**Hand-over after customer visit: swing unit for welding fixtures**

The customer builds welding lines for heavy vehicle frames. Operators there swing locators and clamps away by hand to free each frame. They want an air-driven pivot unit that brings the tooling into place, keeps it there during welding and takes it clear again. We expect to sell 300 a year.

What it must do:
- Swing 120°, within 2°, and move tooling that puts 230 N m on the pivot, both ways, on 6 bar.
- Return to within 0.2 mm at the tooling face. Stay there with the air off while the frame pushes back with up to 290 N m.
- If the air fails in mid-swing, stop and hold the load.
- Arrive softly, with the speed set on site.
- Signal both end positions (24 V DC, M12 plug). A fitter must also be able to tell by hand, without power, that it is locked.
- Last one million cycles among weld spatter and dust, with the unit anywhere from 0 to 60 °C.

What it must fit:
- Fixture post: four M16 screws on 50 x 70 mm, two 12 mm dowels 70 mm apart.
- Tooling plates: four M16 screws on 80 x 120 mm, two 12 mm dowels 120 mm apart, and a cross key 30 mm wide that needs a slot 5 mm deep.
- Hoses: G1/2 main, G1/4 control.
- Room: 1,150 mm long over the whole swing, 240 mm wide overall.
- Mass: 80 kg, for the line's hoist.

Factory cost should stay under 4,000 euros.

We have our usual means: sawing, CNC turning and milling, grinding, welding, sheet-metal work and an assembly bench. Foundries, forges, moulders, heat treaters, platers and anodisers work for us, and the catalogue houses deliver within weeks.

The designer's answer:

**A lock that needs no air**

Two load cases rule the head. Moving, the pivot must give 230 N m anywhere in the swing. Closed, with no air, it must not give way to 290 N m.

A rack and pinion moves the load easily. With a 125 mm cylinder and a fifth lost to friction, a 44 mm pinion radius is enough. But it holds nothing once the air is off, and a separate locking pin needs play to enter, which I would see at the tooling. I choose a crank and toggle. The rod pushes a fork along a straight track, and two links join the fork to a 60 mm crank. At the end the links pass square to the track by 1 mm in 108.5, or half a degree. A load on the saddle then pushes the fork further forward, against the piston's stop on the front block.

To return exactly, the lock must be preloaded. A heel on each arm, faced with 5 mm of case-hardened steel, lands on a hardened limit block just before the stroke ends, and the last travel squeezes the play out. Shims of 0.5 to 1.5 mm above the blocks are picked for 400 to 600 N m, above the 290 asked. At 600 N m the links carry 600 / 0.0556 = 10.8 kN, so each track roller sees 5.4 kN. A bought needle roller rated 42 kN static does that.

A 170 mm stroke turns the crank about 119.8°. The lever is shortest fully open, at 57 mm, so 230 N m needs 4.0 kN, or 5.0 kN with a fifth lost. A 100 mm bore with a 40 mm rod pulls only (7,854 - 1,257) x 0.6 = 4.0 kN. The next standard bore, 125 mm, pulls 6.6 kN and pushes 7.4 kN.

**Head and arms**

The housing is two mirrored halves, each 52 mm thick, milled from C45 plate. Milled from one side, the track would need a 21 mm cutter reaching past 90 mm; split, it reaches 42 mm. Castings could have thinner walls, but they need patterns and nearly all the same machining. With the cost aim at 300 a year I stay with plate, and pay in mass. Two pockets in each half, 40 and 20 mm deep, are milled from the parting face below the track and win back 1.8 kg. The rollers run on four screwed-in rails of case-hardened 16MnCr5, so the housing stays soft.

The shaft is case-hardened 16MnCr5 in two needle and two thrust bearings, with the 42CrMo4 crank pressed on and keyed. Links are C45. Their pins and bushes are hardened 100Cr6, because wear there slackens the lock.

The arms are 35 mm aluminium plate outside the housing, 180 mm across. Separate clamp hubs outside them, as long as the 42 mm shaft ends are thick, would make 264 mm, over the limit. Instead a 16 mm ring on each arm grips two flats on the shaft, which gives 212 mm. Ring and arm are reamed together for their dowels on a setting mandrel, so both arms stand at the same angle. The saddle bridges them and carries the customer's hole pattern and keyway.

**Stopping a load when the air is gone**

Air is too springy to stop a hanging load, so I want trapped oil. An oil cylinder beside the air cylinder would sit about 110 mm off the rod and put 4.0 x 0.11 = 0.44 kN m of tipping on it. In line, an oil piston on a through-rod needs 170 mm of bore and 170 mm behind for its tail. With the air cylinder, and the saddle at its furthest forward in mid-swing, that is already 1,168 mm, before a piston and two end walls. A single 25 mm rod avoids the tail but displaces 83 cm³ each stroke, and a reserve that swallows so much lets the load creep.

So I gear the motion down. A ball nut in the piston spins a 25 x 20 ball screw, which runs inside the hollow rod. On the same axis a Tr28 x 5 thread moves an 80 mm oil piston a quarter as far, 42.5 mm. The spindle never shifts endways, so the oil volume stays constant. Holding 230 N m, and about 8 N m from the arms and saddle themselves, takes at most 4.2 x 4 = 16.8 kN on 5,027 mm², or 33 bar, against a 95 bar rating.

Oil crosses between the chambers through a needle, which sets the speed, and a poppet. Control air on a 30 mm piston lifts the poppet; without air a spring shuts it with 260 N. Warming 350 cm³ by 60 K adds 350 x 60 x 0.0007 = 14.7 cm³. A spring-loaded reserve has room for 17.7 and holds 8.5 against loss. A shuttle valve joins it only to the chamber at lower pressure, so the load cannot push into it.

Cushion bosses on the piston enter seals in the end blocks, and the last air leaves past needles.

**Knowing that it is locked**

Two inductive heads in one bought cartridge watch the near roller, each over the last 5 mm of stroke. At the closed end that tells the controller that the heels are practically down, but not that the links are past square. So the roller also pushes a pin 2 mm forward in the nose, until it stands 0.7 mm out, where a fitter can feel it.

**Making and assembling it**

End blocks, brake body, tube, piston, flange, arms and saddle are 6061 aluminium, for mass. The blocks and body are milled with straight drillings, and every seat that takes a screwed-in O-ring has a lead-in of 15 or 20°. The tube is drawn stock held by four tie rods. Round pieces are turned; the shaft, spindle, rod, toggle pins and their bushes are ground too. Guards and data plate are laser cut. Bearings, rollers, ball screw, shuttle and charging valves, seals, sensor and screws are bought.

The toggle goes into the far half, then the near half closes over it and the flange goes on. The cylinder and brake are built and filled with oil on the bench. They are bolted to the flange, and the rod is pinned to the fork through the slot in the housing's side. Guards, limit blocks, arms with their heel faces and rings, saddle and lifting eyes follow; last, the shims are picked.

**Check against the brief**

- Swing: met, 119.8°.
- 230 N m both ways: met by calculation. The worst place is opening, at the fully open end: 6.6 x 57 = 376 N m, about 300 after a fifth lost, of which the arms and saddle themselves take about 8. The friction is to be measured.
- 290 N m closed, and 0.2 mm return: to be tested. The preload exceeds the load, but I have no figure for what the lock holds beyond it.
- Stop on air failure: missed if only the main air fails, else to be tested. If only the control air fails, full thrust and a load that helps it, 11.6 kN together, could make 92 bar without friction. The brake is therefore rated for 95 bar, where 47.8 kN puts 142 MPa on its four tie rods and its 7 mm end wall sees about 70 MPa, and each one is to be proof-tested at that pressure. The rods' preload and fatigue at the wall's corner come on top and have yet to be calculated. On the opening stroke up to 86 bar lifts the poppet with 243 N. Its spring has only 17 N more, and two O-rings drag on the poppet, so it needs a stronger spring. The spindle's bearing would then take 32 kN, about all that it can stand, so I must still prove that the sliding thread absorbs more than half. If only the main air fails, the poppet stays open and the load sinks. A valve on the unit must vent the control air before both main ports fall to the 3.8 bar that the load alone can keep up (4.2 kN on 11,015 mm²). Its circuit has still to be worked out, so that it doesn't trip when a port dips in a normal swing. The model that follows lacks this valve, which holds up its release.
- Soft arrival and speed: adjustable at three needles, to be tested.
- Signals: met for voltage and plug, missed for the end positions. With 5 mm on a 57 mm lever the open signal comes 5° early, and the closed one comes before the links are square. Both heads must sit further out, the closed one to switch within the last 1 mm.
- Hand check: to be tested. The pin makes its last 1 mm only after the links are square, so one that ended 2 mm out would already stand 1 mm out there. This one is 1.3 mm shorter, 0.3 of it for tolerances, so it stands out only past square, and then by 0.7 mm. A fitter must be able to feel that.
- One million cycles: to be tested. The ball screw gives (23 / 7.36)³ = 30.5 million turns, or 1.8 million cycles at full thrust. A load helping every closing stroke throughout would make that 11.6 kN and (23 / 11.6)³ = 7.8 million turns, at 8.5 a stroke only 0.9 million cycles. Its life under the real load must be worked out, and a stronger screw fitted if that falls short.
- 0 to 60 °C: met for the oil's expansion; the seals, and the speed as the oil thins, are to be tested. Spatter and dust: to be tested.
- Interfaces: met for hole patterns, keyway and ports; a lifting eye in one of the post's four threads would have to come out for mounting, so two eyes sit in the housing's crown behind the post, and the unit hangs from them until all four screws are tight. Its weight lies about 40 mm behind them, so a fitter lifts the brake end level with 78 x 0.04 / 0.57 = 5.5 kg. With the arms open, the tooling face leans back toward the post, and its edge stops 9 mm in front of the pad. Whether post and tooling clear each other stays open until the customer gives us their outlines.
- Length: met, 942 mm closed and 1,027 mm in mid-swing, where the saddle reaches furthest forward. Width: met, 212 mm.
- Mass: not yet shown. The estimate is 78 kg with the oil, which leaves 2 kg for the venting valve; if weighing the two finds more, the pockets must grow. With arms, saddle and flange in steel and a housing without pockets it would be 94 kg, 14 over. Aluminium saves 21 x (1 - 2.7 / 7.85) = 14 kg and the pockets 2 kg. Aluminium heels would wear on the limit blocks, hence their hardened steel faces; the wear of these, and the 0.2 mm return as the aluminium warms, are to be tested.
- Cost: not costed, so the 4,000 euros are unproven until parts and hours are priced. Plate without patterns, stock bores and catalogue parts serve it.

One danger comes with any toggle. Five degrees before closed the cylinder can make about 1.2 kN m, so a jam there can overload links and tooling. What the links can bear, and a way to cut the thrust over those last degrees, must be settled before release. It would also crush a hand, so the manual allows the unit only behind a guard whose opening vents the control air, to shut the brake, and the main air, to take the thrust off it. The manual also has the stroke end on the unit's own stops, never on the fixture.

design.py (build123d, millimetres) builds the pieces and their assembly, and ends with product, the parts list, where each made piece names the folder of its shop programs. Its other words: bodies: what moves as one, the first standing still; joins: how the copies of a body hold; joints: a tree, each at 0 in the pose drawn; after: joints that move first; holds_by: the pair that keeps a setting, or hand, or load; stops: copies that meet at the end of a range; loops: pins that close a linkage; couples: gears, screws, belts and cables; followers: pushed along until they touch; springs: their two ends; order: each copy with the way it comes from, and how far; show: about six seconds of the product at work; stands: false if it is held, hung or bolted down; mounted: what a wall, door or bench holds; carries: the load of its use; yearly: how many are made in a year; spec: the ratings, loads, sizes and flows of such a product; tolerances: datums, sizes and fits that matter, by piece. Part 1 of 2:

FILE: design.py
"""Pneumatic pivot unit: 125 mm bore, 120 degrees, toggle lock and oil brake. Drawn closed."""
from functools import cache
from math import acos, asin, atan2, copysign, cos, degrees, hypot, radians, sin, tan

from build123d import *

# Fits, on diameter
run, close, snug, tight, play = 0.05, 0.02, 0.04, 0.06, 0.2
close_in = 0.03  # what a bush's bore loses when it is pressed in
PITCH = {3: 0.5, 4: 0.7, 6: 1, 8: 1.25, 10: 1.5, 12: 1.75, 16: 2}
CLEAR = {3: 3.4, 4: 4.5, 6: 6.6, 8: 9, 10: 11, 12: 13}
HEAD = {4: 7, 6: 10, 8: 13, 10: 16, 12: 18}
G_HALF, G_QUARTER, G_EIGHTH = (20.955, 1.814), (13.157, 1.337), (9.728, 0.907)  # ISO 228 pipe threads: diameter, pitch
UNF_3_4 = (19.05, 25.4 / 16)
squeeze, light_squeeze, gland = 0.8, 0.88, 1.35  # depths and width of an O-ring's groove, in cords
ring_lead, ring_angle = 1.2, 20  # ISO 3601-2 lead-in of a seat that an O-ring is screwed into
ring_flare = 2 * ring_lead * tan(radians(ring_angle))

# Toggle; x runs forward from the cylinder's front face, and heights count from its axis
pivot_x, drop, swing = 216, 86, 120
crank_r, crank_down, past_centre, stroke = 60, 22, 1, 170
# The lock is preloaded: the links take up their bush's play, and rollers, crank pin and heels each press into their seats.
# The limit shims are picked at assembly, so that the heels bear with 400 to 600 Nm.
pressed, bush_play = 0.04, run + close_in
crank_eye = (crank_r * cos(radians(crank_down)), -crank_r * sin(radians(crank_down)))
roller_x, link_l = pivot_x + crank_eye[0] + past_centre, hypot(drop - crank_eye[1], past_centre) + bush_play / 2 + pressed
pin_d, pin_end_d, bush_d, roller_d, roller_w, roller_rib = 25, 20, 32, 47, 25, 36
eye_r, tongue_t, link_r, link_waist, link_t, side_gap = 22, 16, 18, 26, 8, 0.2
link_in = tongue_t / 2 + side_gap
link_out = link_in + link_t
fork_l, fork_w, fork_neck, rod_end_d, rod_end_l, fork_pin_d, fork_pin_at = 70, 36, 27, 22, 34, 10, 52
hub_d, hub_w, seat_d, journal_d, key_w, key_h, key_l, key_deep = 68, 39.8, 46, 45, 14, 9, 32, 5.5
collar_d, collar_l, shaft_lead = 50, 3, 3
needle_cup_d, needle_cup_w, needle_lip_d, thrust_d, thrust_t, thrust_sunk = 52, 20, 47, 65, 5, 2.5
thrust_shim_t = 0.5  # shims of 0.2 to 0.8 are picked at assembly, for 0.1 to 0.2 of end play

# Housing
half_t, flange_t, nose_x, nose_r, chin_y, chin_r, belly, rim = 52, 25, 334, 60, -104, 25, -117, 1.5
keel, keel_from, keel_to = -140, 196, 286  # wall round the bearing and the crank
crown, pad_y, pad_from, pad_to, ridge_to, slope_x, slope_y, slope = 91, 82, 68, 155, 164, 171, 79, 7.8
corner_r = 10.5
cavity_t, track_t, track_from, track_to, cavity_low, cavity_step, hub_room, eye_room = 23, 42, 64, 300, -133, 140, 38, 26
needle_cup_at = cavity_t + thrust_sunk + play  # between the thrust bearing and a shoulder
rail_l, rail_h, rail_t, rail_pitch, rail_sunk = 190, 20, 25, 150, 4.5
rail_x, rail_ys = roller_x - stroke / 2, ((roller_d + rail_h) / 2 - pressed, -(roller_d + rail_h) / 2 - 2 * run)
track_top, track_low = rail_ys[0] + rail_h / 2, rail_ys[1] - rail_h / 2
rail_screws = [(rail_x + i * rail_pitch / 2, y) for i in (-1, 1) for y in rail_ys]
case_screws = [(161, 76), (224, 62), (37, -103), (148, -107)]
nose_screw = (315, -70)  # goes in from the far side
case_sunk, case_thread, case_dowels = 9, 21, [(64, 56), (166, -90)]
mount_x, mount_pitch, mount_z, mount_deep = 112, 25, 35, 27  # fixture face: M16 threads, 12 H7 dowel holes 70 apart
mount_threads = [mount_x - mount_pitch, mount_x + mount_pitch]
eye_x, eye_deep = (flange_t + pad_from) / 2, 25  # lifting eyes, on the crown behind the post
top_hole_x, top_hole_y, top_hole_deep = 274, 65, 12
flange_screws, flange_dowel = [(35, 50), (35, -50)], (38, -70)  # across, up
guard_t, guard_gap, guard_r = 4, 0.3, 5  # corners rounded to suit the milled seat
guard_steps = [(82, 43), (168, 30), (182, 45), (nose_x - rim, 16)]  # to x, half height
guard_screws = [(75, 36), (75, -36), (175, 38), (175, -38), (324, 0)]
guard_z = half_t - guard_t
channel_from, channel_to, channel_w = 27.5, 298, 24
sense_d, sense_proud, sense_early = 8, 0.3, 5  # each head sees the near roller's rim over the last of the stroke
sense_heads = [(rail_x + i * ((stroke + roller_d) / 2 - sense_early), 0) for i in (-1, 1)]
sensor_screws, head_screws = [(106, 0), (153, 0)], [(210, 6), (210, -6)]
socket_x, socket_l, socket_w, socket_h, plug_x = 53, 44, 19, 18, 61
limit_x, limit_w, limit_h, limit_l, limit_in, limit_corner, limit_sunk, heel_y = 124, 28, 33, 41, 5, 4, 13, -12
limit_y = heel_y - drop + limit_h / 2 - pressed
shim_l, shim_t, shim_range = 20, 1, 0.5  # shims of 0.5 to 1.5 set the lock
check_z, check_d, check_lift, check_floor, check_thread, guide_d, guide_head, guide_l = 30, 6, 2, 304, (12, 1.25), 14, 4, 13
check_from = roller_x + roller_d / 2
check_proud = 0.7  # less than the 1 mm that the pin moves after the links are square

# Arms and saddle, from the pivot
arm_t, arm_r, arm_reach, arm_top, arm_knee, arm_foot, knee_r = 35, 50, 164, -47, 138, 142, 30
heel_x, heel_foot, heel_low = -112, -82, -46
face_from, face_to, face_t = -107, -64, 5  # hardened face on the heel
face_screws = [(-72, heel_y, arm_t / 2 + z) for z in (-9, 9)]  # clear of the limit block
slot_at, slot_l, slot_w, slot_angle = (88, -79), 99, 28, -41
arm_holes = [(78, -30), (136, -152)]
shaft_end_d, flats, ring_t, oblong_l, ring_circle, notch_w, notch_deep = 42, 30, 16, 60, 42, 14, 8.5
saddle_w, saddle_h, saddle_t, saddle_chamfer, keyway_w, keyway_deep = 180, 150, 22, 4, 30, 5
arm_in = saddle_w / 2 - arm_t
arm_mid, saddle_y, shaft_half = arm_in + arm_t / 2, arm_top - saddle_h / 2, saddle_w / 2 + ring_t
saddle_rows, tool_x, tool_y = (-60, -30, 30, 60), 40, 60  # tooling face: 4 M16 on 80 x 120, 12 H7 dowel holes 120 apart

# Air cylinder
bore, tube_d, tube_l, block, block_t, spigot_l = 125, 138, 245, 160, 48, 10
tie_at, tie_d, tie_in, tie_out, mid_screw_y, lug_t, lug_r, side_hole = 69, 12, 20, 14, 15, 10, 11, (10, -4)
port_at, port_deep, port_drill, port_face = 24, 14, 10, 28
needle_y, front_needle_at, rear_needle_at = -12, 33, 22
needle_thread, needle_tap, needle_core, needle_land, needle_seat, needle_cross, orifice = (10, 1), 12, 14, 8, 35, 28, 5
clip_d, clip_groove_d, clip_at, clip_t, clip_seat = 12, 12.5, 1, 1, 3  # DIN 472 circlip that keeps a needle in
rod_d, rod_thread, rod_thread_l, rod_bore, rod_bore_l = 40, (36, 1.5), 26, 26, 170
rod_bush_d, rod_bush_in, rod_bush_out, rod_hole = 54, 16, 20, 44
front_boss_d, rear_boss_d, boss_l, pad_d, cushion_at, cushion_seal = 52, 80, 22, 98, 49, (4, 5)
piston_seal, rod_seal, rod_seal_at, band_t, band_w = (6, 7), (4, 6), 26, 1.5, 15  # seals: radial, axial
piston_l = tube_l - 2 * spigot_l - stroke
piston_x = boss_l - block_t - spigot_l
rod_l = roller_x - fork_l - piston_x
rear_x = -2 * block_t - tube_l

# Oil brake
brake_l, cap_d, cap_flats, cap_proud, valve_at, plate_at, plate_size = 185, 60, 55, 45, 149, (105, -22), (126, 72, 1)
ball_d, ball_lead, ball_l, ball_end_d, ball_end_l, ball_thread, ball_thread_l = 25, 20, 236, 18, 14, (16, 1.5), 16
nut_d, nut_l, nut_flange_d, nut_flange_t, nut_circle, nut_sunk = 48, 50, 73, 12, 30, 18
oil_bore, oil_deep, tail_d, tail_deep, gallery_y, throttle_at = 80, 153, 40, 178, 52, 51
carrier_d, carrier_flange, carrier_proud, carrier_l, carrier_circle, carrier_sunk = 110, 10, 3, 43, 48, 6.5
guide_pin_d, guide_pin_l, guide_pin_in, guide_pin_r, guide_angles = 8, 70, 16, 29, (0, 90, 180, 270)
bearing_d, bearing_out, bearing_w, lock_thread, lock_d, lock_t = 30, 62, 23.8, (30, 1.5), 45, 9
land_d, land_l, rotary_seal, weep_at, rear_floor = 36, 35, (3, 3.5), 13, 23
spindle_d, oil_lead, tr_from, tr_to, tr_tip = 28, 5, 43, 129, 1.8  # thread Tr28 x 5
oil_piston_at, oil_piston_l, oil_head_l, oil_nut_l = 46, 90, 62, 86
cap_thread, cap_in, cap_sunk, pilot_d, pilot_port, cap_roof = (36, 1.5), 10, 2, 30, 15, 6
stem_d, seat_hole, seat_y, valve_lift, spring_floor, pilot_h, tip_l, tip_shank = 6, 4, 45, 2, 45, 21, 2.5, (3, 5)
# The reserve takes up the oil's expansion. A shuttle valve joins it to the chamber of lower pressure, and shuts off the loaded one.
reserve_at, reserve_d, reserve_deep, reserve_l, reserve_floor = (-44, -44), 30, 123, 22, 10
reserve_stop, reserve_spare, reserve_room, reserve_plug_d, reserve_plug_h = 35, 12, 25, 42, 4
shuttle_y, shuttle_lands, shuttle_ports, drilling_d = -54, (15.87, 14.27), (15.5, 28.5), 6  # size 08 three-way cavity
carrier_x, cap_y, cap_h = rear_x + carrier_proud, block / 2 - cap_sunk, cap_proud + cap_sunk
poppet_l = cap_y + cap_h - cap_roof - valve_lift - seat_y


def polar(r, *angles):
    return [(r * cos(radians(a)), r * sin(radians(a))) for a in angles]


def at(points, z):
    return [(x, y, z) for x, y in points]


def facing(way, points):
    return Locations(*[Plane(p, z_dir=way) for p in points])


def steps(z, *rows):
    """(radius, z) along a turned face. A row is (diameter, to z), or for a cone (diameter, end diameter, to z)."""
    points = []
    for *diameters, to in rows:
        points += [(diameters[0] / 2, z), (diameters[-1] / 2, to)]
        z = to
    return list(dict.fromkeys(points))


def turned(outside, inside=(), grooves=(), mode=Mode.ADD):
    """Revolves what lies between two faces about Z, and cuts grooves (root diameter, face diameter, from z, width)."""
    inside = list(inside) or [(0, outside[0][1]), (0, outside[-1][1])]
    with BuildSketch(Plane.XZ, mode=Mode.PRIVATE) as section:
        Polygon(*dict.fromkeys(outside + inside[::-1]), align=None)
    revolve(section.sketch, Axis.Z, mode=mode)
    for root, face, z, width in grooves:
        turned(steps(z, (root, z + width)), steps(z, (face + copysign(1, face - root), z + width)), mode=Mode.SUBTRACT)


def outer_groove(bore_d, cord, z, deep=squeeze):
    return bore_d - 2 * deep * cord, bore_d, z, round(gland * cord, 1)


def tapped(d, deep, pitch=None):
    """A blind thread, with its core drilled three pitches deeper."""
    pitch = pitch or PITCH[d]
    Hole(d / 2, deep)
    Hole(core(d, pitch) / 2, deep + 3 * pitch)


def core(d, pitch):
    return {G_HALF: 19, G_QUARTER: 11.8, G_EIGHTH: 8.8}.get((d, pitch), round(d - pitch + 0.01, 1))


def counterbored(d, sunk):
    CounterBoreHole(CLEAR[d] / 2, HEAD[d] / 2 + 0.5, sunk)


def hex_socket(across, deep, z):
    with BuildSketch(Plane.XY.offset(z), mode=Mode.PRIVATE) as hexagon:
        RegularPolygon(across / 2, 6, major_radius=False)
    extrude(hexagon.sketch, -deep, mode=Mode.SUBTRACT)


def near(sketch, *points):
    return [sketch.vertices().sort_by_distance(p)[0] for p in points]


# ---- Head: X forward, Y up, Z out from the parting face
def housing_outline():
    brow = (nose_x, slope_y - (nose_x - slope_x) * tan(radians(slope)))
    bulge = [(keel_from + keel - belly, belly), (keel_from, keel), (keel_to, keel)]
    with BuildSketch() as s:
        Polygon((flange_t, belly), *bulge, (nose_x, chin_y), brow, (slope_x, slope_y), (ridge_to, crown), (flange_t, crown), align=None)
        fillet(near(s, brow), nose_r)
        fillet(near(s, (nose_x, chin_y), *bulge), chin_r)
        fillet(near(s, (slope_x, slope_y)), corner_r + rim)
    return s.sketch


def cavity_outline():
    with BuildSketch() as s:
        Polygon((0, track_low), (cavity_step, track_low), (pivot_x, cavity_low), (track_to, cavity_low), (track_to, track_top), (0, track_top), align=None)
        with Locations((pivot_x, -drop)):
            Circle(hub_room)
        fillet(near(s, (track_to, cavity_low)), eye_room)
        fillet(near(s, (pivot_x, cavity_low), (track_to, track_top)), corner_r)
    return s.sketch


def rounded(x, y, length, width, r):
    return Pos(x, y) * RectangleRounded(length, width, r)


track_outline = rounded((track_from + track_to) / 2, sum(rail_ys) / 2, track_to - track_from, track_top - track_low, corner_r)
channel_outline = rounded((channel_from + channel_to) / 2, 0, channel_to - channel_from, channel_w, 5.5)
limit_seat = rounded(limit_x, limit_y - shim_range / 2, limit_w + play, limit_h + shim_range, limit_corner)
pockets = [(rounded(78, -80.5, 44, 53, corner_r), 40), (rounded(121, -80.5, 26, 53, corner_r), 20)]  # for mass; the second stays clear of the limit screw


def guard_outline(gap=0.0, past=0):
    xs = [flange_t + rim - past, *[x for x, _ in guard_steps[:-1]], guard_steps[-1][0] + past]
    top = [(x, y) for x0, x1, (_, y) in zip(xs, xs[1:], guard_steps) for x in (x0, x1)]
    with BuildSketch() as s:
        Polygon(*[(x, -y) for x, y in top], *top[::-1], align=None)
        fillet(s.vertices().filter_by_position(Axis.X, xs[1] - 1, xs[-2] + 1), guard_r)
        if gap:
            offset(amount=gap, kind=Kind.INTERSECTION)
    return s.sketch


guard_seat = guard_outline(guard_gap, past=12)


@cache
def housing_half():
    with BuildPart() as p:
        extrude(housing_outline(), half_t)
        chamfer(p.edges().group_by(Axis.Z)[-1], rim)
        with Locations((pad_from, pad_y, 0)):
            Box(pad_to - pad_from, crown, half_t, align=Align.MIN, mode=Mode.SUBTRACT)
        extrude(cavity_outline(), cavity_t, mode=Mode.SUBTRACT)
        extrude(track_outline, track_t, mode=Mode.SUBTRACT)
        for outline, deep in pockets:
            extrude(outline, deep, mode=Mode.SUBTRACT)
        for outline, deep in (guard_seat, guard_t), (channel_outline, half_t - track_t + 1), (limit_seat, limit_in):
            extrude(Pos(Z=half_t) * outline, deep, dir=(0, 0, -1), mode=Mode.SUBTRACT)
        with facing((0, 0, -1), [(pivot_x, -drop, 0)]):
            Hole(needle_lip_d / 2)
            Hole((needle_cup_d - snug) / 2, needle_cup_at + needle_cup_w)
            Hole(thrust_d / 2 + play, cavity_t + thrust_sunk)
        with Locations(*at(guard_screws, guard_z)):
            tapped(4, 7.5)
        with Locations((limit_x, limit_y, half_t - limit_in)):
            tapped(10, 15)
        with facing((0, 0, -1), at(rail_screws, track_t)):
            tapped(4, 6)
        with Locations(*case_dowels):
            Hole(4)
        with facing((0, 1, 0), [(x, pad_y, mount_z) for x in mount_threads]):
            tapped(16, mount_deep)
        with facing((0, 1, 0), [(eye_x, crown, mount_z)]):
            tapped(16, eye_deep)
        with facing((0, 1, 0), [(mount_x, pad_y, mount_z)]):
            Hole(6, 20)
        with facing((0, 1, 0), [(top_hole_x, top_hole_y, mount_z)]):
            tapped(8, top_hole_deep)
        with facing((-1, 0, 0), [(flange_t, y, z) for z, y in flange_screws]):
            tapped(10, 20)
        with facing((-1, 0, 0), [(flange_t, *flange_dowel[::-1])]):
            Hole(4, 14)
    return p.part


def make_near_housing():
    with BuildPart() as p:
        add(housing_half())
        with Locations(*at(case_screws, half_t)):
            counterbored(8, case_sunk)
        with facing((0, 0, -1), at([nose_screw], 0)):
            tapped(8, case_thread)
        with facing((1, 0, 0), [(nose_x, 0, check_z)]):
            Hole(check_thread[0] / 2, guide_l + 3)
            Hole(core(*check_thread) / 2, nose_x - check_floor)
            Hole(check_d / 2, nose_x - track_to + 1)
    return p.part


def make_far_housing():
    with BuildPart() as p:
        add(mirror(housing_half(), Plane.XY, mode=Mode.PRIVATE))
        with Locations(*case_screws):
            Hole(4, case_thread)
            Hole(core(8, PITCH[8]) / 2)
        with facing((0, 0, -1), at([nose_screw], -half_t)):
            counterbored(8, case_sunk)
    return p.part


@cache
def make_far_guard():
    with BuildPart() as p:
        extrude(guard_outline(), guard_t)
        with Locations(*at(guard_screws, guard_t)):
            CounterSinkHole(CLEAR[4] / 2, 4.5, counter_sink_angle=90)
    return p.part


socket_window = rounded(socket_x, 0, socket_l + 0.6, socket_w + 0.6, 2)


def make_near_guard():
    with BuildPart() as p:
        add(make_far_guard())
        extrude(socket_window, guard_t, mode=Mode.SUBTRACT)
        with Locations(*sensor_screws):
            Hole(CLEAR[4] / 2)
        with Locations(*at(head_screws, guard_t)):
            CounterSinkHole(CLEAR[4] / 2, 4.5, counter_sink_angle=90)
    return p.part


rail_holes = [(-rail_pitch / 2, 0), (rail_pitch / 2, 0)]


@cache
def make_rail():
    with BuildPart() as p:
        with BuildSketch():
            Rectangle(rail_l, rail_h)
        extrude(amount=rail_t)
        with Locations(*at(rail_holes, rail_t)):
            counterbored(4, rail_sunk)
    return p.part


def limit_outline(stock=0.0):
    with BuildSketch() as s:
        Rectangle(limit_w, limit_h + 2 * stock)
        chamfer(s.vertices(), limit_corner + stock)
    return s.sketch


shim_rebate = limit_in + play


@cache
def make_limit_block():
    with BuildPart() as p:
        extrude(limit_outline(), limit_l)
        with Locations((0, limit_h / 2, 0)):
            Box(limit_w, 2 * shim_t, 2 * shim_rebate, mode=Mode.SUBTRACT)  # shuts the shim in
        with Locations((0, 0, limit_l)):
            counterbored(10, limit_sunk)
    return p.part


shim_outline = Rectangle(shim_l, limit_in)


def make_limit_shim():
    with BuildPart() as p:
        extrude(shim_outline, shim_t)
    return p.part


check_collar = check_floor + check_lift - check_from
check_l = nose_x + guide_head + check_proud - check_from
check_outside = steps(0, (check_d - 1, check_d - run, 0.5), (check_d - run, check_collar), (10, check_collar + 3),
                      (check_d - run, check_l - 0.5), (check_d - run, check_d - 1, check_l))
check_spring = (9.5, 0.8, nose_x - guide_l - check_from - check_collar - 3)  # outside, wire, fitted length
guide_outside = steps(-guide_l, (10, check_thread[0], 1 - guide_l), (check_thread[0], 0), (guide_d, guide_head))
guide_inside = steps(-guide_l, (check_d, guide_head))
guide_grooves, guide_flats = [(10.2, check_thread[0], -2.5, 2.5)], 11


def lathe_piece(outside, inside=(), grooves=()):
    with BuildPart() as p:
        turned(outside, inside, grooves)
    return p.part


def make_checking_pin():
    return lathe_piece(check_outside)


def make_pin_guide():
    with BuildPart() as p:
        turned(guide_outside, guide_inside, guide_grooves)
        with GridLocations(guide_flats + guide_d, 0, 2, 1), Locations((0, 0, guide_head)):
            Box(guide_d, guide_d, guide_head, mode=Mode.SUBTRACT)
    return p.part


# ---- Toggle
shaft_outside = steps(-shaft_half, (shaft_end_d - 2, shaft_end_d - close, 1 - shaft_half), (shaft_end_d - close, -arm_in),
                      (journal_d - 1.4, journal_d, shaft_lead - arm_in), (journal_d, -hub_w / 2), (collar_d, collar_l - hub_w / 2),
                      (seat_d + tight, hub_w / 2 - shaft_lead), (seat_d + tight, journal_d, hub_w / 2), (journal_d, arm_in - shaft_lead),
                      (journal_d, journal_d - 1.4, arm_in), (shaft_end_d - close, shaft_half - 1), (shaft_end_d - close, shaft_end_d - 2, shaft_half))
key_outline = Plane.YZ.offset(seat_d / 2 - key_deep) * SlotOverall(key_l, key_w, 90)


def make_pivot_shaft():
    with BuildPart() as p:
        turned(shaft_outside)
        extrude(key_outline, key_h, dir=(1, 0, 0), mode=Mode.SUBTRACT)  # DIN 6885 keyseat
        for end in 1, -1:
            with GridLocations(0, flats - close + shaft_end_d, 1, 2), Locations((0, 0, end * shaft_half)):
                Box(shaft_end_d, shaft_end_d, 2 * ring_t, mode=Mode.SUBTRACT)
            with facing((0, 0, end), [(0, 0, end * shaft_half)]):
                Hole(7.5, 8.5)
                tapped(8, 24)  # puller thread, closed by a screw
    return p.part


thrust_shim_bore, thrust_shim_rim = Circle((journal_d + play) / 2), Circle(thrust_d / 2)


def make_thrust_shim():
    with BuildPart() as p:
        extrude(thrust_shim_rim - thrust_shim_bore, thrust_shim_t)
    return p.part


def crank_outline():
    with BuildSketch() as s:
        Circle(hub_d / 2)
        SlotCenterPoint((crank_r / 2, 0), (crank_r, 0), 2 * eye_r)
        fillet(near(s, (hub_d / 2, eye_r), (hub_d / 2, -eye_r)), corner_r)
    return Rot(Z=-crank_down) * s.sketch


keyway_to = seat_d / 2 - key_deep + key_h + 0.3


def make_crank():
    with BuildPart() as p:
        extrude(crank_outline(), tongue_t / 2, both=True)
        Cylinder(hub_d / 2, hub_w)
        Hole(seat_d / 2)
        with facing((0, 0, -1), [(0, 0, -hub_w / 2)]):
            Hole(collar_d / 2 + play, collar_l)
        Box(keyway_to, key_w, hub_w, align=(Align.MIN, Align.CENTER, Align.CENTER), mode=Mode.SUBTRACT)
        with Locations(crank_eye):
            Hole(bush_d / 2)
    return p.part

link_eyes = [(0, 0), (link_l, 0)]


def link_outline():  # waisted to clear the crank's hub
    with BuildSketch() as s:
        with Locations(*link_eyes):
            Circle(link_r)
        Rectangle(link_l, link_waist, align=(Align.MIN, Align.CENTER))
        fillet(s.vertices().filter_by(lambda v: abs(v.Y) > 1), corner_r)
    return s.sketch


@cache
def make_link():
    with BuildPart() as p:
        extrude(link_outline(), link_t)
        with Locations(*link_eyes):
            Hole(pin_end_d / 2)
    return p.part


link_seat, roller_seat, roller_out = pin_end_d + tight, pin_end_d + close, link_out + roller_w


def pin_outside(*rows):
    """A pin, from one half's steps. The links are pressed on up to its shoulders, which set their side gaps."""
    half = steps(link_in, *rows)
    return [(r, -z) for r, z in half[::-1]] + steps(-link_in, (pin_d, link_in)) + half


crank_pin_outside = pin_outside((link_seat, link_out - 1), (link_seat, pin_end_d - 0.6, link_out))
roller_shaft_outside = pin_outside((link_seat, link_out), (roller_seat, roller_out - 1), (roller_seat, pin_end_d - 0.6, roller_out))
bush_outside = steps(-tongue_t / 2, (bush_d - 1, bush_d + tight, 1.5 - tongue_t / 2), (bush_d + tight, tongue_t / 2 - 1.5), (bush_d + tight, bush_d - 1, tongue_t / 2))
bush_inside, grease_groove = steps(-tongue_t / 2, (pin_d + bush_play, tongue_t / 2)), (pin_d + 2, pin_d, -1.5, 3)


def make_roller_shaft():
    return lathe_piece(roller_shaft_outside)


def make_crank_pin():
    return lathe_piece(crank_pin_outside)


@cache
def make_link_bush():
    return lathe_piece(bush_outside, bush_inside, [grease_groove])


def fork_outline():
    with BuildSketch() as s:
        Circle(eye_r)
        Rectangle(fork_l, 2 * eye_r, align=(Align.MAX, Align.CENTER))
    return s.sketch

def make_rod_fork():
    with BuildPart() as p:
        extrude(fork_outline(), tongue_t / 2, both=True)
        with Locations((-(fork_l + fork_neck) / 2, 0)):
            Box(fork_l - fork_neck, 2 * eye_r, fork_w)
        Hole(bush_d / 2)
        with facing((-1, 0, 0), [(-fork_l, 0, 0)]):
            Hole(rod_end_d / 2, rod_end_l + 2)
        with Locations((-fork_pin_at, 0)):
            Hole(fork_pin_d / 2)
    return p.part


# ---- Arms
def arm_outline():
    knee, foot = (arm_knee, arm_top), (arm_foot, arm_top - saddle_h)
    upper, lower = polar(arm_r, *[degrees(atan2(y, x) + side * acos(arm_r / hypot(x, y))) for (x, y), side in ((knee, 1), (foot, -1))])
    with BuildSketch() as s:
        Circle(arm_r)
        Polygon(lower, foot, (arm_reach, foot[1]), (arm_reach, arm_top), knee, upper, align=None)
        Polygon((heel_x, heel_y), (heel_foot, heel_low), (0, heel_low), (0, heel_y), align=None)
        fillet(near(s, knee), knee_r)
        fillet(near(s, (-arm_r, heel_y), (-arm_r / 2, heel_low)), corner_r)
    return s.sketch


arm_slot = Pos(slot_at) * SlotOverall(slot_l, slot_w, slot_angle)
ring_screws, ring_dowels, ring_jacks = polar(ring_circle, 45, 135, 225, 315), polar(ring_circle, 90, 270), polar(ring_circle, 0, 180)
arm_end_threads, arm_end_dowel = [(arm_reach, saddle_y + y, arm_t / 2) for y in saddle_rows], [(arm_reach, saddle_y, arm_t / 2)]


@cache
def make_arm():
    with BuildPart() as p:
        extrude(arm_outline(), arm_t)
        extrude(arm_slot, arm_t, mode=Mode.SUBTRACT)
        with Locations((face_to, heel_y, 0)):
            Box(face_to - heel_x + 1, 2 * face_t, arm_t, align=(Align.MAX, Align.CENTER, Align.MIN), mode=Mode.SUBTRACT)
        with facing((0, 1, 0), [(x, y - face_t, z) for x, y, z in face_screws]):
            tapped(4, 8)
        Hole(shaft_end_d / 2)
        with Locations(*ring_screws, *ring_dowels, *arm_holes):
            Hole(4)
        with facing((1, 0, 0), arm_end_threads):
            tapped(10, 22)
        with facing((1, 0, 0), arm_end_dowel):
            Hole(4, 16)
    return p.part


@cache
def make_heel_face():
    with BuildPart() as p:
        with Locations((face_from, heel_y - face_t, 0)):
            Box(face_to - face_from, face_t, arm_t, align=Align.MIN)
        with facing((0, 1, 0), face_screws):
            CounterSinkHole(CLEAR[4] / 2, 4.5, counter_sink_angle=90)
    return p.part


oblong = SlotOverall(oblong_l, flats)
ring_notches = [Rot(Z=a) * SlotCenterPoint((ring_circle + 8, 0), (ring_circle, 0), notch_w) for a in range(45, 360, 90)]
ring_outside = steps(0, (2 * arm_r, ring_t - 1), (2 * arm_r, 2 * arm_r - 2, ring_t))


@cache
def make_locking_ring():
    with BuildPart() as p:
        turned(ring_outside)
        extrude(oblong, ring_t, mode=Mode.SUBTRACT)
        for notch in ring_notches:
            extrude(Pos(Z=ring_t) * notch, notch_deep, dir=(0, 0, -1), mode=Mode.SUBTRACT)
        with Locations(*ring_screws):
            Hole(CLEAR[8] / 2)
        with Locations(*ring_dowels, *ring_jacks):
            Hole(4)
    return p.part


saddle_screws, saddle_dowels = [(i * arm_mid, y) for i in (-1, 1) for y in saddle_rows], [(-arm_mid, 0), (arm_mid, 0)]
tool_threads, tool_dowels = [(i * tool_x, j * tool_y) for i in (-1, 1) for j in (-1, 1)], [(0, -tool_y), (0, tool_y)]


def make_saddle():
    with BuildPart() as p:
        with BuildSketch():
            Rectangle(saddle_w, saddle_h)
        extrude(amount=saddle_t)
        chamfer(p.edges().group_by(Axis.Z)[0].sort_by(Axis.Y)[-1], saddle_chamfer)
        with Locations((0, 0, saddle_t)):
            Box(saddle_w, keyway_w, 2 * keyway_deep, mode=Mode.SUBTRACT)
        with Locations(*at(saddle_screws, saddle_t)):
            counterbored(10, 11)
        for points, d in (saddle_dowels, 8), (tool_threads, 16), (tool_dowels, 12):
            with Locations(*points):
                Hole(d / 2)
    return p.part


# ---- Cylinder: Z along its axis, Y up
square = Rectangle(block, block)
ties, mid_screws = [(i * tie_at, j * tie_at) for i in (-1, 1) for j in (-1, 1)], [(-tie_at, mid_screw_y), (tie_at, mid_screw_y)]
flange_holes, flange_dowels = [(i * x, y) for i in (-1, 1) for x, y in flange_screws], [(i * flange_dowel[0], flange_dowel[1]) for i in (-1, 1)]
lug_notches = [rounded(x * (1 + lug_r / tie_at), y * (1 + lug_r / tie_at), 4 * lug_r, 4 * lug_r, lug_r) for x, y in ties]
lug_notches += [Pos(x * (1 + lug_r / tie_at), y) * SlotOverall(4 * lug_r, 2 * lug_r) for x, y in mid_screws]


def make_flange():
    with BuildPart() as p:
        extrude(square, flange_t)
        chamfer(p.edges().group_by(Axis.Z)[-1], rim)
        for notch in lug_notches:
            extrude(Pos(Z=lug_t) * notch, flange_t, mode=Mode.SUBTRACT)
        with Locations(*ties, *mid_screws):
            Hole(CLEAR[12] / 2)
        Hole(rod_hole / 2)
        Hole(rod_bush_d / 2, rod_bush_out + 0.5)
        with facing((0, 0, -1), at(flange_holes, 0)):
            counterbored(10, 11)
        with Locations(*flange_dowels):
            Hole(4)
        for side in 1, -1:
            with facing((side, 0, 0), [(side * block / 2, side_hole[1], side_hole[0])]):
                tapped(12, 14)
    return p.part


block_l = block_t + spigot_l
spigot = steps(block_t, (bore - 2 * run, block_l - 1), (bore - 2 * run, bore - 1, block_l))
spigot_groove = outer_groove(bore, 3, block_t + 3.5)
cushion_floor = port_at - port_drill / 2
front_inside = steps(0, (rod_bush_d + 1, rod_bush_d, 1.5), (rod_bush_d, rod_bush_in), (rod_hole, cushion_floor), (front_boss_d + 1, block_l))
rear_inside = steps(0, (carrier_d, carrier_proud), (50, carrier_proud + 0.5), (land_d + play, rear_floor), (rear_boss_d + 1, block_l))
front_cushion, rear_cushion = [(d + 2 * cushion_seal[0], d, cushion_at, cushion_seal[1] + 0.5) for d in (front_boss_d, rear_boss_d)]
oil_seal_groove, air_seal_groove = [(land_d + 2 * rotary_seal[0], land_d, z, rotary_seal[1] + 0.5) for z in (5, 17)]
carrier_screws, weep_d, weep_deep = polar(carrier_circle, 45, 135, 225, 315), 5, 66


def cross_deep(inside):
    """How deep port and needle are drilled, to open into the cushion's room."""
    return block / 2 - inside[-1][0] + 10


def needle_hole(deep):
    Hole(clip_d / 2, clip_seat)
    with Locations((0, 0, -clip_at)):
        Cylinder(clip_groove_d / 2, clip_t + 0.1, align=(Align.CENTER, Align.CENTER, Align.MAX), mode=Mode.SUBTRACT)
    Hole(needle_thread[0] / 2, needle_tap)
    Hole(core(*needle_thread) / 2, needle_core)
    with Locations((0, 0, -needle_core)):  # leads the O-ring into its land
        Cone(needle_land / 2, (needle_land + ring_flare) / 2, ring_lead, align=(Align.CENTER, Align.CENTER, Align.MAX), mode=Mode.SUBTRACT)
    Hole(needle_land / 2, needle_seat)
    Hole(orifice / 2, deep)


def end_block(inside, grooves, side, needle_at):
    with BuildPart() as p:
        extrude(square, block_t)
        turned(spigot)
        turned(inside, grooves=[spigot_groove, *grooves], mode=Mode.SUBTRACT)
        with facing((0, 1, 0), [(0, block / 2, port_at)]):  # G1/2 air port
            Hole(port_face / 2, 0.5)
            tapped(G_HALF[0], port_deep, G_HALF[1])
            Hole(port_drill / 2, cross_deep(inside))
        with facing((side, 0, 0), [(side * block / 2, needle_y, needle_at)]):
            needle_hole(cross_deep(inside))
        with Locations((side * (block / 2 - needle_cross), needle_y, block_l)):  # cushion bypass
            Cylinder(orifice / 2, block_l - needle_at, align=(Align.CENTER, Align.CENTER, Align.MAX), mode=Mode.SUBTRACT)
    return p.part


def make_front_block():
    with BuildPart() as p:
        add(end_block(front_inside, [front_cushion], 1, front_needle_at))
        with Locations(*ties):
            Hole(tie_d / 2)
        with facing((0, 0, -1), at(mid_screws, 0)):
            tapped(12, 24)
    return p.part


def make_rear_block():
    with BuildPart() as p:
        add(end_block(rear_inside, [rear_cushion, oil_seal_groove, air_seal_groove], -1, rear_needle_at))
        with facing((0, 0, -1), at(carrier_screws, carrier_proud)):
            tapped(6, 14.5)
        with facing((0, -1, 0), [(0, -block / 2, weep_at)]):  # vents the gap between the oil and air seals
            Hole(weep_d / 2, weep_deep)
        with Locations(*ties):
            Hole(CLEAR[12] / 2)
    return p.part


needle_l, needle_head, needle_socket, needle_sunk, needle_shut = 34, 5.5, 4, 4.5, 1.5
needle_open = needle_sunk - clip_at - clip_t  # there it meets the circlip, with its O-ring still in the land
needle_outside = steps(-needle_l, (2.5, 6, 7 - needle_l), (6, -17.5), (needle_land - 2 * run, -needle_head), (needle_thread[0], -0.8), (needle_thread[0], 8.4, 0))
needle_groove = outer_groove(needle_land, 1.5, -15.5)


@cache
def make_needle():
    with BuildPart() as p:
        turned(needle_outside, grooves=[needle_groove])
        hex_socket(needle_socket, 4, 0)
        Hole(needle_socket / 2, 6)
    return p.part


tube_outside = steps(0, (tube_d, tube_l))
tube_inside = steps(0, (bore + 1.4, bore, 2.5), (bore, tube_l - 2.5), (bore, bore + 1.4, tube_l))
tie_l = tie_in + tube_l + block_t + brake_l + tie_out
tie_outside = steps(0, (tie_d - 2, tie_d, 1), (tie_d, tie_l - 1), (tie_d, tie_d - 2, tie_l))


def make_tube():
    return lathe_piece(tube_outside, tube_inside)


@cache
def make_tie_rod():
    return lathe_piece(tie_outside)


rod_bush_l = rod_bush_in + rod_bush_out
rod_bush_outside = steps(0, (rod_bush_d - 1, rod_bush_d + tight, 1.5), (rod_bush_d + tight, rod_bush_in - 1), (rod_bush_d - run, rod_bush_l))
rod_bush_inside = steps(0, (rod_d + 1, rod_d + close_in, 1.5), (rod_d + close_in, rod_bush_l))
rod_bush_grooves = [outer_groove(rod_bush_d, 2, 5), (rod_d + 2 * rod_seal[0], rod_d, rod_seal_at, rod_seal[1] + 0.5)]


def make_rod_bush():
    return lathe_piece(rod_bush_outside, rod_bush_inside, rod_bush_grooves)


piston_back, piston_end, piston_d = boss_l + piston_l, piston_l + 2 * boss_l, bore - 0.6
nut_z, neck_l, neck_d = piston_end - nut_sunk, 4, 33
nut_floor = nut_z - nut_l - 2
piston_outside = steps(0, (front_boss_d - 3, front_boss_d, 5), (front_boss_d, boss_l), (pad_d, boss_l + 1), (piston_d, piston_back - 1),
                       (pad_d, piston_back), (rear_boss_d, piston_end - 5), (rear_boss_d, rear_boss_d - 3, piston_end))
neck_seat = neck_d + 4 * squeeze + 0.1
piston_inside = steps(0, (neck_seat + ring_flare, neck_seat, ring_lead), (neck_seat, neck_l), (rod_thread[0], nut_floor), (nut_d, nut_z),
                      (nut_flange_d + 1, piston_end))
piston_grooves = [(bore - 2 * piston_seal[0], bore, z, piston_seal[1] + 0.5) for z in (boss_l + 8, piston_back - 15.5)]
piston_grooves += [(bore - 2 * (band_t + run), bore, boss_l + (piston_l - band_w) / 2, band_w + play)]
nut_screws = polar(nut_circle, *range(0, 360, 60))


def make_piston():
    with BuildPart() as p:
        turned(piston_outside, piston_inside, piston_grooves)
        with Locations(*at(nut_screws, nut_z)):
            tapped(6, 15)
    return p.part


rod_size = rod_d - 0.08  # leaves room for the chrome
rod_outside = steps(-rod_thread_l, (rod_thread[0] - 2.4, rod_thread[0], 1.2 - rod_thread_l), (rod_thread[0], 0), (rod_size, rod_l - 3), (rod_size, rod_d - 2, rod_l),
                    (rod_end_d - run, rod_l + rod_end_l - 1), (rod_end_d - run, rod_end_d - 2, rod_l + rod_end_l))
rod_neck, rod_pin_z = (neck_d, rod_thread[0], -neck_l, neck_l), rod_l + fork_l - fork_pin_at


def make_piston_rod():
    with BuildPart() as p:
        turned(rod_outside, grooves=[rod_neck])
        with facing((0, 0, -1), [(0, 0, -rod_thread_l)]):
            Hole(rod_bore / 2, rod_bore_l)
        with facing((1, 0, 0), [(0, 0, rod_pin_z)]):
            Hole(fork_pin_d / 2)
    return p.part


# ---- Brake: Z rearward, Y up. It holds 0.35 l of hydraulic oil, which is no piece
oil_inside = steps(0, (carrier_d + 1, carrier_flange - carrier_proud + play), (oil_bore + 2, oil_bore, 11), (oil_bore, oil_deep), (tail_d + 4, tail_deep))
plate_screws = [(i * (plate_size[0] / 2 - 5), j * (plate_size[1] / 2 - 5)) for i in (-1, 1) for j in (-1, 1)]
plate_threads = [(block / 2, plate_at[1] + y, plate_at[0] + x) for x, y in plate_screws]
cap_neck, cap_neck_l, cap_tap, cap_core, stem_mouth = 33, 3.5, cap_in + 1, cap_in + 3.5, stem_d + 1.2
cap_mouth, gallery_l = cap_neck + 4 * squeeze + 0.1, brake_l - throttle_at + 2
valve_bore = steps(seat_y - 10, (seat_hole, seat_y), (stem_d, cap_y - cap_core - 1), (stem_d, stem_mouth, cap_y - cap_core),
                   (core(*cap_thread), cap_y - cap_tap), (cap_thread[0], cap_y - cap_neck_l), (cap_mouth, cap_y - ring_lead),
                   (cap_mouth, cap_mouth + ring_flare, cap_y), (cap_d, block / 2))
reserve_rest, reserve_core, reserve_spring_d = reserve_stop + reserve_spare, reserve_stop - 2, 24
reserve_full = reserve_rest + reserve_room + reserve_l
reserve_bore = steps(-reserve_deep, (reserve_spring_d + 1, -reserve_full), (reserve_d, -reserve_core - 1), (reserve_d, reserve_d + 2, -reserve_core),
                     (core(*cap_thread), -cap_tap), (cap_thread[0], -cap_neck_l), (cap_mouth, -ring_lead), (cap_mouth, cap_mouth + ring_flare, 0))
reserve_vent, reserve_vent_deep = (reserve_at[0], -block / 2, brake_l - reserve_full - 12), block / 2 + reserve_at[1] - 8
shuttle_neck, shuttle_tap, shuttle_steps, shuttle_gallery = (16.7, 2.5), 12.5, (19, 32, 43), 12
shuttle_mouth, shuttle_angle, shuttle_edge = 20.6, 15, 0.2  # ISO 11926-1 port: its cone leads the oiled O-ring in and seats it
shuttle_cone_l = (shuttle_mouth - UNF_3_4[0]) / 2 / tan(radians(shuttle_angle))
shuttle_bore = steps(-gallery_l, (shuttle_gallery, -shuttle_steps[2]), (shuttle_lands[1], -shuttle_steps[1] - 0.5), (*shuttle_lands[::-1], -shuttle_steps[1]),
                     (shuttle_lands[0], -shuttle_steps[0] - 0.5), (shuttle_lands[0], core(*UNF_3_4), -shuttle_steps[0]),
                     (core(*UNF_3_4), -shuttle_tap), (UNF_3_4[0], -shuttle_cone_l), (UNF_3_4[0], shuttle_mouth, 0))
# Mouth, outward way and depth of the drillings from the shuttle to the front chamber, the rear chamber and the reserve
drillings = [((0, -block / 2, throttle_at), (0, -1, 0), 42), ((0, -block / 2, brake_l - shuttle_ports[0]), (0, -1, 0), 60),
             ((-block / 2, shuttle_y, brake_l - shuttle_ports[1]), (-1, 0, 0), 75)]
drilling_tap = 8.5
oil_relief_d, oil_relief_w, relief_slope = oil_bore + 2, 8, 4
oil_relief_to = throttle_at + oil_relief_w / 2
oil_relief = steps(oil_relief_to - oil_relief_w, (oil_relief_d, oil_relief_to), (oil_relief_d, oil_bore, oil_relief_to + relief_slope))


def make_brake_body():
    with BuildPart() as p:
        extrude(square, brake_l)
        turned(oil_inside, mode=Mode.SUBTRACT)
        turned(oil_relief, mode=Mode.SUBTRACT)  # keeps the O-ring off the cross holes
        with Locations(*ties):
            Hole(CLEAR[12] / 2)
        with Locations((0, gallery_y, brake_l)):  # oil gallery and G1/4 filler
            Hole(G_QUARTER[0] / 2, 14)
            Hole(core(*G_QUARTER) / 2, gallery_l)
        with facing((0, 1, 0), [(0, block / 2, throttle_at)]):
            needle_hole(block / 2 - 30)
        with facing((0, 1, 0), [(0, 0, valve_at)]):
            add(lathe_piece(valve_bore), mode=Mode.SUBTRACT)
        for centre, profile in (reserve_at, reserve_bore), ((0, shuttle_y), shuttle_bore):
            with Locations((*centre, brake_l)):
                add(lathe_piece(profile), mode=Mode.SUBTRACT)
        fillet(p.edges().group_by(Axis.Z)[-1].sort_by_distance((0, shuttle_y, brake_l))[0], shuttle_edge)
        for mouth, way, deep in drillings:  # a bleed plug for each chamber, and the charging valve
            with facing(way, [mouth]):
                tapped(G_EIGHTH[0], drilling_tap, G_EIGHTH[1])
                Hole(drilling_d / 2, deep)
        with facing((0, -1, 0), [reserve_vent]):
            Hole(2, reserve_vent_deep)
        with facing((1, 0, 0), plate_threads):
            tapped(3, 7)
    return p.part


plate_outline = RectangleRounded(*plate_size[:2], 2)


def make_data_plate():
    with BuildPart() as p:
        extrude(plate_outline, plate_size[2])
        with Locations(*plate_screws):
            Hole(CLEAR[3] / 2)
    return p.part


cap_outside = steps(-cap_in, (cap_thread[0] - 2, cap_thread[0], 1 - cap_in), (cap_thread[0], 0), (cap_d - 3 * run, cap_h - 2), (cap_d - 3 * run, cap_d - 4, cap_h))
cap_inside = steps(-cap_in, (pilot_d + 1, pilot_d, 2 - cap_in), (pilot_d, cap_h - cap_roof), (3, cap_h))
relief_d, relief_w = pilot_d + 2, 14
relief_to = pilot_port + relief_w / 2
cap_relief = steps(relief_to - relief_w, (relief_d, relief_to), (relief_d, pilot_d, relief_to + relief_slope))
cap_groove = (cap_neck, cap_thread[0], -cap_neck_l, cap_neck_l)


def make_valve_cap():  # its rim centres it on the poppet's bore
    with BuildPart() as p:
        turned(cap_outside, cap_inside, [cap_groove])
        turned(cap_relief, mode=Mode.SUBTRACT)  # keeps the O-ring off the port's edge
        with GridLocations(cap_flats + cap_d, 0, 2, 1), Locations((0, 0, cap_h)):
            Box(cap_d, cap_d, 2 * cap_proud, mode=Mode.SUBTRACT)
        with facing((1, 0, 0), [(cap_d / 2, 0, pilot_port)]):  # G1/4 pilot port
            Hole(G_QUARTER[0] / 2, cap_d / 2)
    return p.part


poppet_outside = steps(tip_l, (stem_d - 1, 12), (stem_d - 1, stem_d - run, 13), (stem_d - run, 21), (14, spring_floor - 3),
                       (pilot_d - 4, poppet_l - pilot_h), (pilot_d - play, poppet_l))
poppet_grooves = [outer_groove(stem_d, 1.5, 14), outer_groove(pilot_d, 2.5, poppet_l - 10, light_squeeze)]
valve_spring = (20, 2.5, poppet_l + valve_lift - spring_floor)
tip_end = tip_l + tip_shank[1]
tip_outside = steps(-0.5, (seat_hole - 1, seat_hole + 1, 0.5), (seat_hole + 1, tip_l), (tip_shank[0] + 0.1, tip_end - 0.6), (tip_shank[0] + 0.1, tip_shank[0] - 0.4, tip_end))


def make_poppet():
    with BuildPart() as p:
        turned(poppet_outside, grooves=poppet_grooves)
        with Locations((0, 0, poppet_l)):
            Hole(valve_spring[0] / 2 + 0.5, poppet_l - spring_floor)
        with facing((0, 0, -1), [(0, 0, tip_l)]):
            Hole(tip_shank[0] / 2, tip_shank[1] + 1)
    return p.part


def make_poppet_tip():  # a soft cone that beds on the seat's reamed edge
    return lathe_piece(tip_outside)


reserve_outside = steps(0, (reserve_d - 1, reserve_d - 2 * run, 1), (reserve_d - 2 * run, reserve_l))
reserve_groove = outer_groove(reserve_d, 2.5, 3, light_squeeze)
reserve_spring = (reserve_spring_d, 2.2, reserve_deep - reserve_rest - reserve_floor)  # drawn charged, at 1.1 bar
reserve_plug_outside = steps(-reserve_stop, (20, -cap_in), (cap_thread[0] - 2, cap_thread[0], 1 - cap_in), (cap_thread[0], 0), (reserve_plug_d, reserve_plug_h))
spanner_holes, spanner_hole = polar(12, 0, 180), (4, 5)


def make_reserve_piston():
    with BuildPart() as p:
        turned(reserve_outside, grooves=[reserve_groove])
        with Locations((0, 0, reserve_l)):
            Hole(reserve_spring_d / 2 + 0.5, reserve_l - reserve_floor)
    return p.part


def make_reserve_plug():
    with BuildPart() as p:
        turned(reserve_plug_outside, grooves=[cap_groove])
        with Locations(*at(spanner_holes, reserve_plug_h)):
            Hole(spanner_hole[0] / 2, spanner_hole[1])
    return p.part


carrier_outside = steps(0, (carrier_d - run, carrier_flange), (oil_bore - run, carrier_l - 2), (oil_bore - run, oil_bore - 1, carrier_l))

carrier_inside = steps(0, (bearing_out + 8, 3 * squeeze), (bearing_out, bearing_w), (lock_d + 2, carrier_l))
carrier_groove, guide_pins = outer_groove(oil_bore, 3, 17), polar(guide_pin_r, *guide_angles)


def make_bearing_carrier():  # screwed to the rear block: it clamps the bearing and takes the oil piston's torque
    with BuildPart() as p:
        turned(carrier_outside, carrier_inside, [carrier_groove])
        with Locations(*at(guide_pins, carrier_l)):
            Hole((guide_pin_d - close) / 2, guide_pin_in)
        with Locations(*at(carrier_screws, carrier_flange)):
            counterbored(6, carrier_sunk)
    return p.part


def thread_groove(crest, root, first, turns):
    """Cuts turns of a 30 degree trapezoidal groove from the crest radius to the root radius."""
    out = crest + (0.3 if crest > root else -0.3)
    wide = tr_tip / 2 + abs(out - root) * tan(radians(15))
    section = Face(Wire.make_polygon([(root, 0, -tr_tip / 2), (out, 0, -wide), (out, 0, wide), (root, 0, tr_tip / 2)]))
    turn = Solid.sweep(section, Edge.make_helix(oil_lead, oil_lead, root), is_frenet=True)
    for k in range(turns):
        add(Pos(Z=first + k * oil_lead) * turn, mode=Mode.SUBTRACT, clean=False)


lock_end, tr_root, tr_nut_root, tr_relief = 35, spindle_d - oil_lead - 0.5, spindle_d + 0.5, 1.5 * oil_lead
spindle_outside = steps(-land_l, (land_d, -1.5), (land_d, land_d - 1, 0), (bearing_d + 0.01, bearing_w - 2), (lock_thread[0], lock_end),
                        (spindle_d - run, tr_to - 2), (spindle_d - run, spindle_d - 4, tr_to))
spindle_grooves = [(27.7, bearing_d + 1, bearing_w - 2, 3), (tr_root - 0.5, spindle_d, lock_end, tr_from - lock_end)]
spindle_pin_d, spindle_pin_z = 6, ball_end_l / 2 - land_l  # locks the ball screw's thread against the reversing torque
spindle_tap, oilway_d, oilway_z = ball_end_l + ball_thread_l + 2.5, 8, (lock_end + tr_from) / 2

def make_spindle():
    with BuildPart() as p:
        turned(spindle_outside, grooves=spindle_grooves)
        with facing((0, 0, -1), [(0, 0, -land_l)]):
            Hole(ball_end_d / 2, ball_end_l + 1)
            tapped(ball_thread[0], spindle_tap, ball_thread[1])
        with Locations((0, 0, tr_to)):  # oilway from the oil piston's blind bore to the front chamber
            Hole(oilway_d / 2, tr_to - oilway_z + 2)
        for z, d in (spindle_pin_z, spindle_pin_d), (oilway_z, oilway_d / 2):
            with facing((0, 1, 0), [(0, 0, z)]):
                Hole(d / 2)
        thread_groove(spindle_d / 2, tr_root / 2, tr_from - oil_lead / 2, (tr_to - tr_from) // oil_lead + 2)
    return p.part


oil_piston_outside = steps(0, (oil_bore - 2, oil_head_l - 18), (oil_bore - 2, oil_bore - run, oil_head_l - 16), (oil_bore - run, oil_head_l - 1),
                           (oil_bore - run, oil_bore - 1, oil_head_l), (tail_d, oil_piston_l))
oil_piston_grooves = [outer_groove(oil_bore, 3, oil_head_l - 7, light_squeeze), (spindle_d + 1, spindle_d - oil_lead, oil_nut_l - tr_relief, tr_relief)]
guide_hole_d, guide_hole_l, guide_vent_d, guide_vent_l = guide_pin_d + 0.3, guide_pin_l - guide_pin_in - 1, 3, 8
guide_vents = list(zip(at(polar(oil_bore / 2 - 1, *guide_angles), oil_head_l - 21), at(polar(1, *guide_angles), 0)))


def make_oil_piston():  # its thread is blind, so that it needs no seal on the spindle
    with BuildPart() as p:
        turned(oil_piston_outside, grooves=oil_piston_grooves)
        with facing((0, 0, -1), [(0, 0, 0)]):
            Hole((spindle_d - oil_lead) / 2, oil_nut_l)
        with facing((0, 0, -1), at(guide_pins, 0)):
            Hole(guide_hole_d / 2, guide_hole_l)
        for mouth, way in guide_vents:
            with facing(way, [mouth]):
                Hole(guide_vent_d / 2, guide_vent_l)
        thread_groove((spindle_d - oil_lead) / 2, tr_nut_root / 2, tr_from - oil_piston_at, oil_nut_l // oil_lead)
    return p.part


def sleeve(inner, outer, length):
    return lathe_piece(steps(0, (outer, length)), steps(0, (inner, length)))


def make_spring(outer, wire, length):
    return sleeve(outer - 2 * wire, outer, length)


@cache
def make_screw(d, length, kind="cap"):
    key, high = {3: 2, 4: 3, 6: 5, 8: 6, 10: 8, 12: 10}[d], {"cap": d, "button": 0.55 * d, "sunk": 0}[kind]
    head = {"cap": [(d, 0), (HEAD.get(d), 0.9 * d), (HEAD.get(d), 0.88 * HEAD.get(d, 0), d)],
            "button": [(d, 0), (1.9 * d, 0.2 * d), (1.9 * d, d, high)],
            "sunk": [(d, -0.62 * d), (d, 2.24 * d, 0)]}[kind]
    with BuildPart() as p:
        turned(steps(-length, (d - 0.8, d, 0.4 - length), *head))
        hex_socket(key if kind == "cap" else 0.625 * d, 0.45 * d, high)
    return p.part


@cache
def make_dowel(d, length):
    return lathe_piece(steps(0, (0.8 * d, d, 0.1 * d), (d, length - 0.1 * d), (d, 0.8 * d, length)))


def make_spring_pin(d, length):
    return sleeve(d / 2, d + snug, length)


@cache
def make_tie_nut():
    with BuildPart() as p:
        with BuildSketch():
            RegularPolygon(9, 6, major_radius=False)
        extrude(amount=10.8)
        turned(steps(0, (18, 21, 1.2), (21, 9.6), (21, 18, 10.8)), steps(0, (tie_d, 10.8)), mode=Mode.INTERSECT)
    return p.part


def make_o_ring(inner, cord):
    return Torus((inner + cord) / 2, cord / 2)


def make_lip_seal(inner, radial, axial):
    """A U-ring whose lips open toward +Z."""
    r, lip = inner / 2, 0.07 * radial
    return lathe_piece([(r + radial - 0.2, 0), (r + radial + lip, axial), (r + 0.75 * radial, axial), (r + radial / 2, axial / 2)],
                       [(r + 0.2, 0), (r - lip, axial), (r + 0.25 * radial, axial)])


def make_key():
    return extrude(key_outline, key_h, dir=(1, 0, 0))


def make_lock_nut():
    with BuildPart() as p:
        turned(steps(0, (lock_d - 7, lock_d, 2), (lock_d, lock_t)), steps(0, (lock_thread[0], lock_t)))
        with PolarLocations(lock_d / 2, 4):
            Box(4, 5, 2 * lock_t, mode=Mode.SUBTRACT)
    return p.part


def make_ball_screw():
    with BuildPart() as p:
        turned(steps(-ball_l, (ball_d, 0), (ball_end_d - close, ball_end_l), (ball_thread[0], ball_end_l + ball_thread_l)))
        with facing((0, 1, 0), [(0, 0, land_l + spindle_pin_z)]):
            Hole(spindle_pin_d / 2)
    return p.part


def make_ball_nut():
    with BuildPart() as p:
        turned(steps(-nut_l, (nut_d - run, 0), (nut_flange_d, nut_flange_t)), steps(-nut_l, (ball_d, nut_flange_t)))
        with Locations(*nut_screws):
            Hole(CLEAR[6] / 2)
    return p.part


@cache
def make_plug(d, length, head, key):
    with BuildPart() as p:
        turned(steps(-length, (d, 0), (head, 3)))
        hex_socket(key, key, 3)
    return p.part


def make_hex_cartridge(outside, across, high):
    with BuildPart() as p:
        with BuildSketch():
            RegularPolygon(across / 2, 6, major_radius=False)
        extrude(amount=high)
        turned(outside)
    return p.part


shuttle_runout = shuttle_neck[1] + (UNF_3_4[0] - shuttle_neck[0]) / 2  # ISO 11926 stud end: the thread runs out into the neck at 45 degrees
shuttle_outside = steps(-41, (shuttle_lands[1], -33), (13, -25), (shuttle_lands[0], -10), (UNF_3_4[0], -shuttle_runout),
                        (UNF_3_4[0], shuttle_neck[0], -shuttle_neck[1]), (shuttle_neck[0], 0))
charging_outside = steps(-8, (G_EIGHTH[0], 0), (8, 12))


@cache
def make_circlip():
    with BuildPart() as p:
        with BuildSketch():
            Circle(clip_groove_d / 2)
            Circle(4.6, mode=Mode.SUBTRACT)
            with Locations(*polar(4.4, 35, -35)):
                Circle(1.5)
                Circle(0.75, mode=Mode.SUBTRACT)
            Rectangle(clip_d, 2.4, align=(Align.MIN, Align.CENTER), mode=Mode.SUBTRACT)
        extrude(amount=clip_t)
    return p.part


def make_eye_bolt():  # for lifting; it stays in, clear of the post
    with BuildPart() as p:
        turned(steps(-24, (16, 0), (32, 11), (32, 18, 17)))
        with Locations((0, 0, 37)):
            Torus(24, 6.5, rotation=(90, 0, 0))
    return p.part
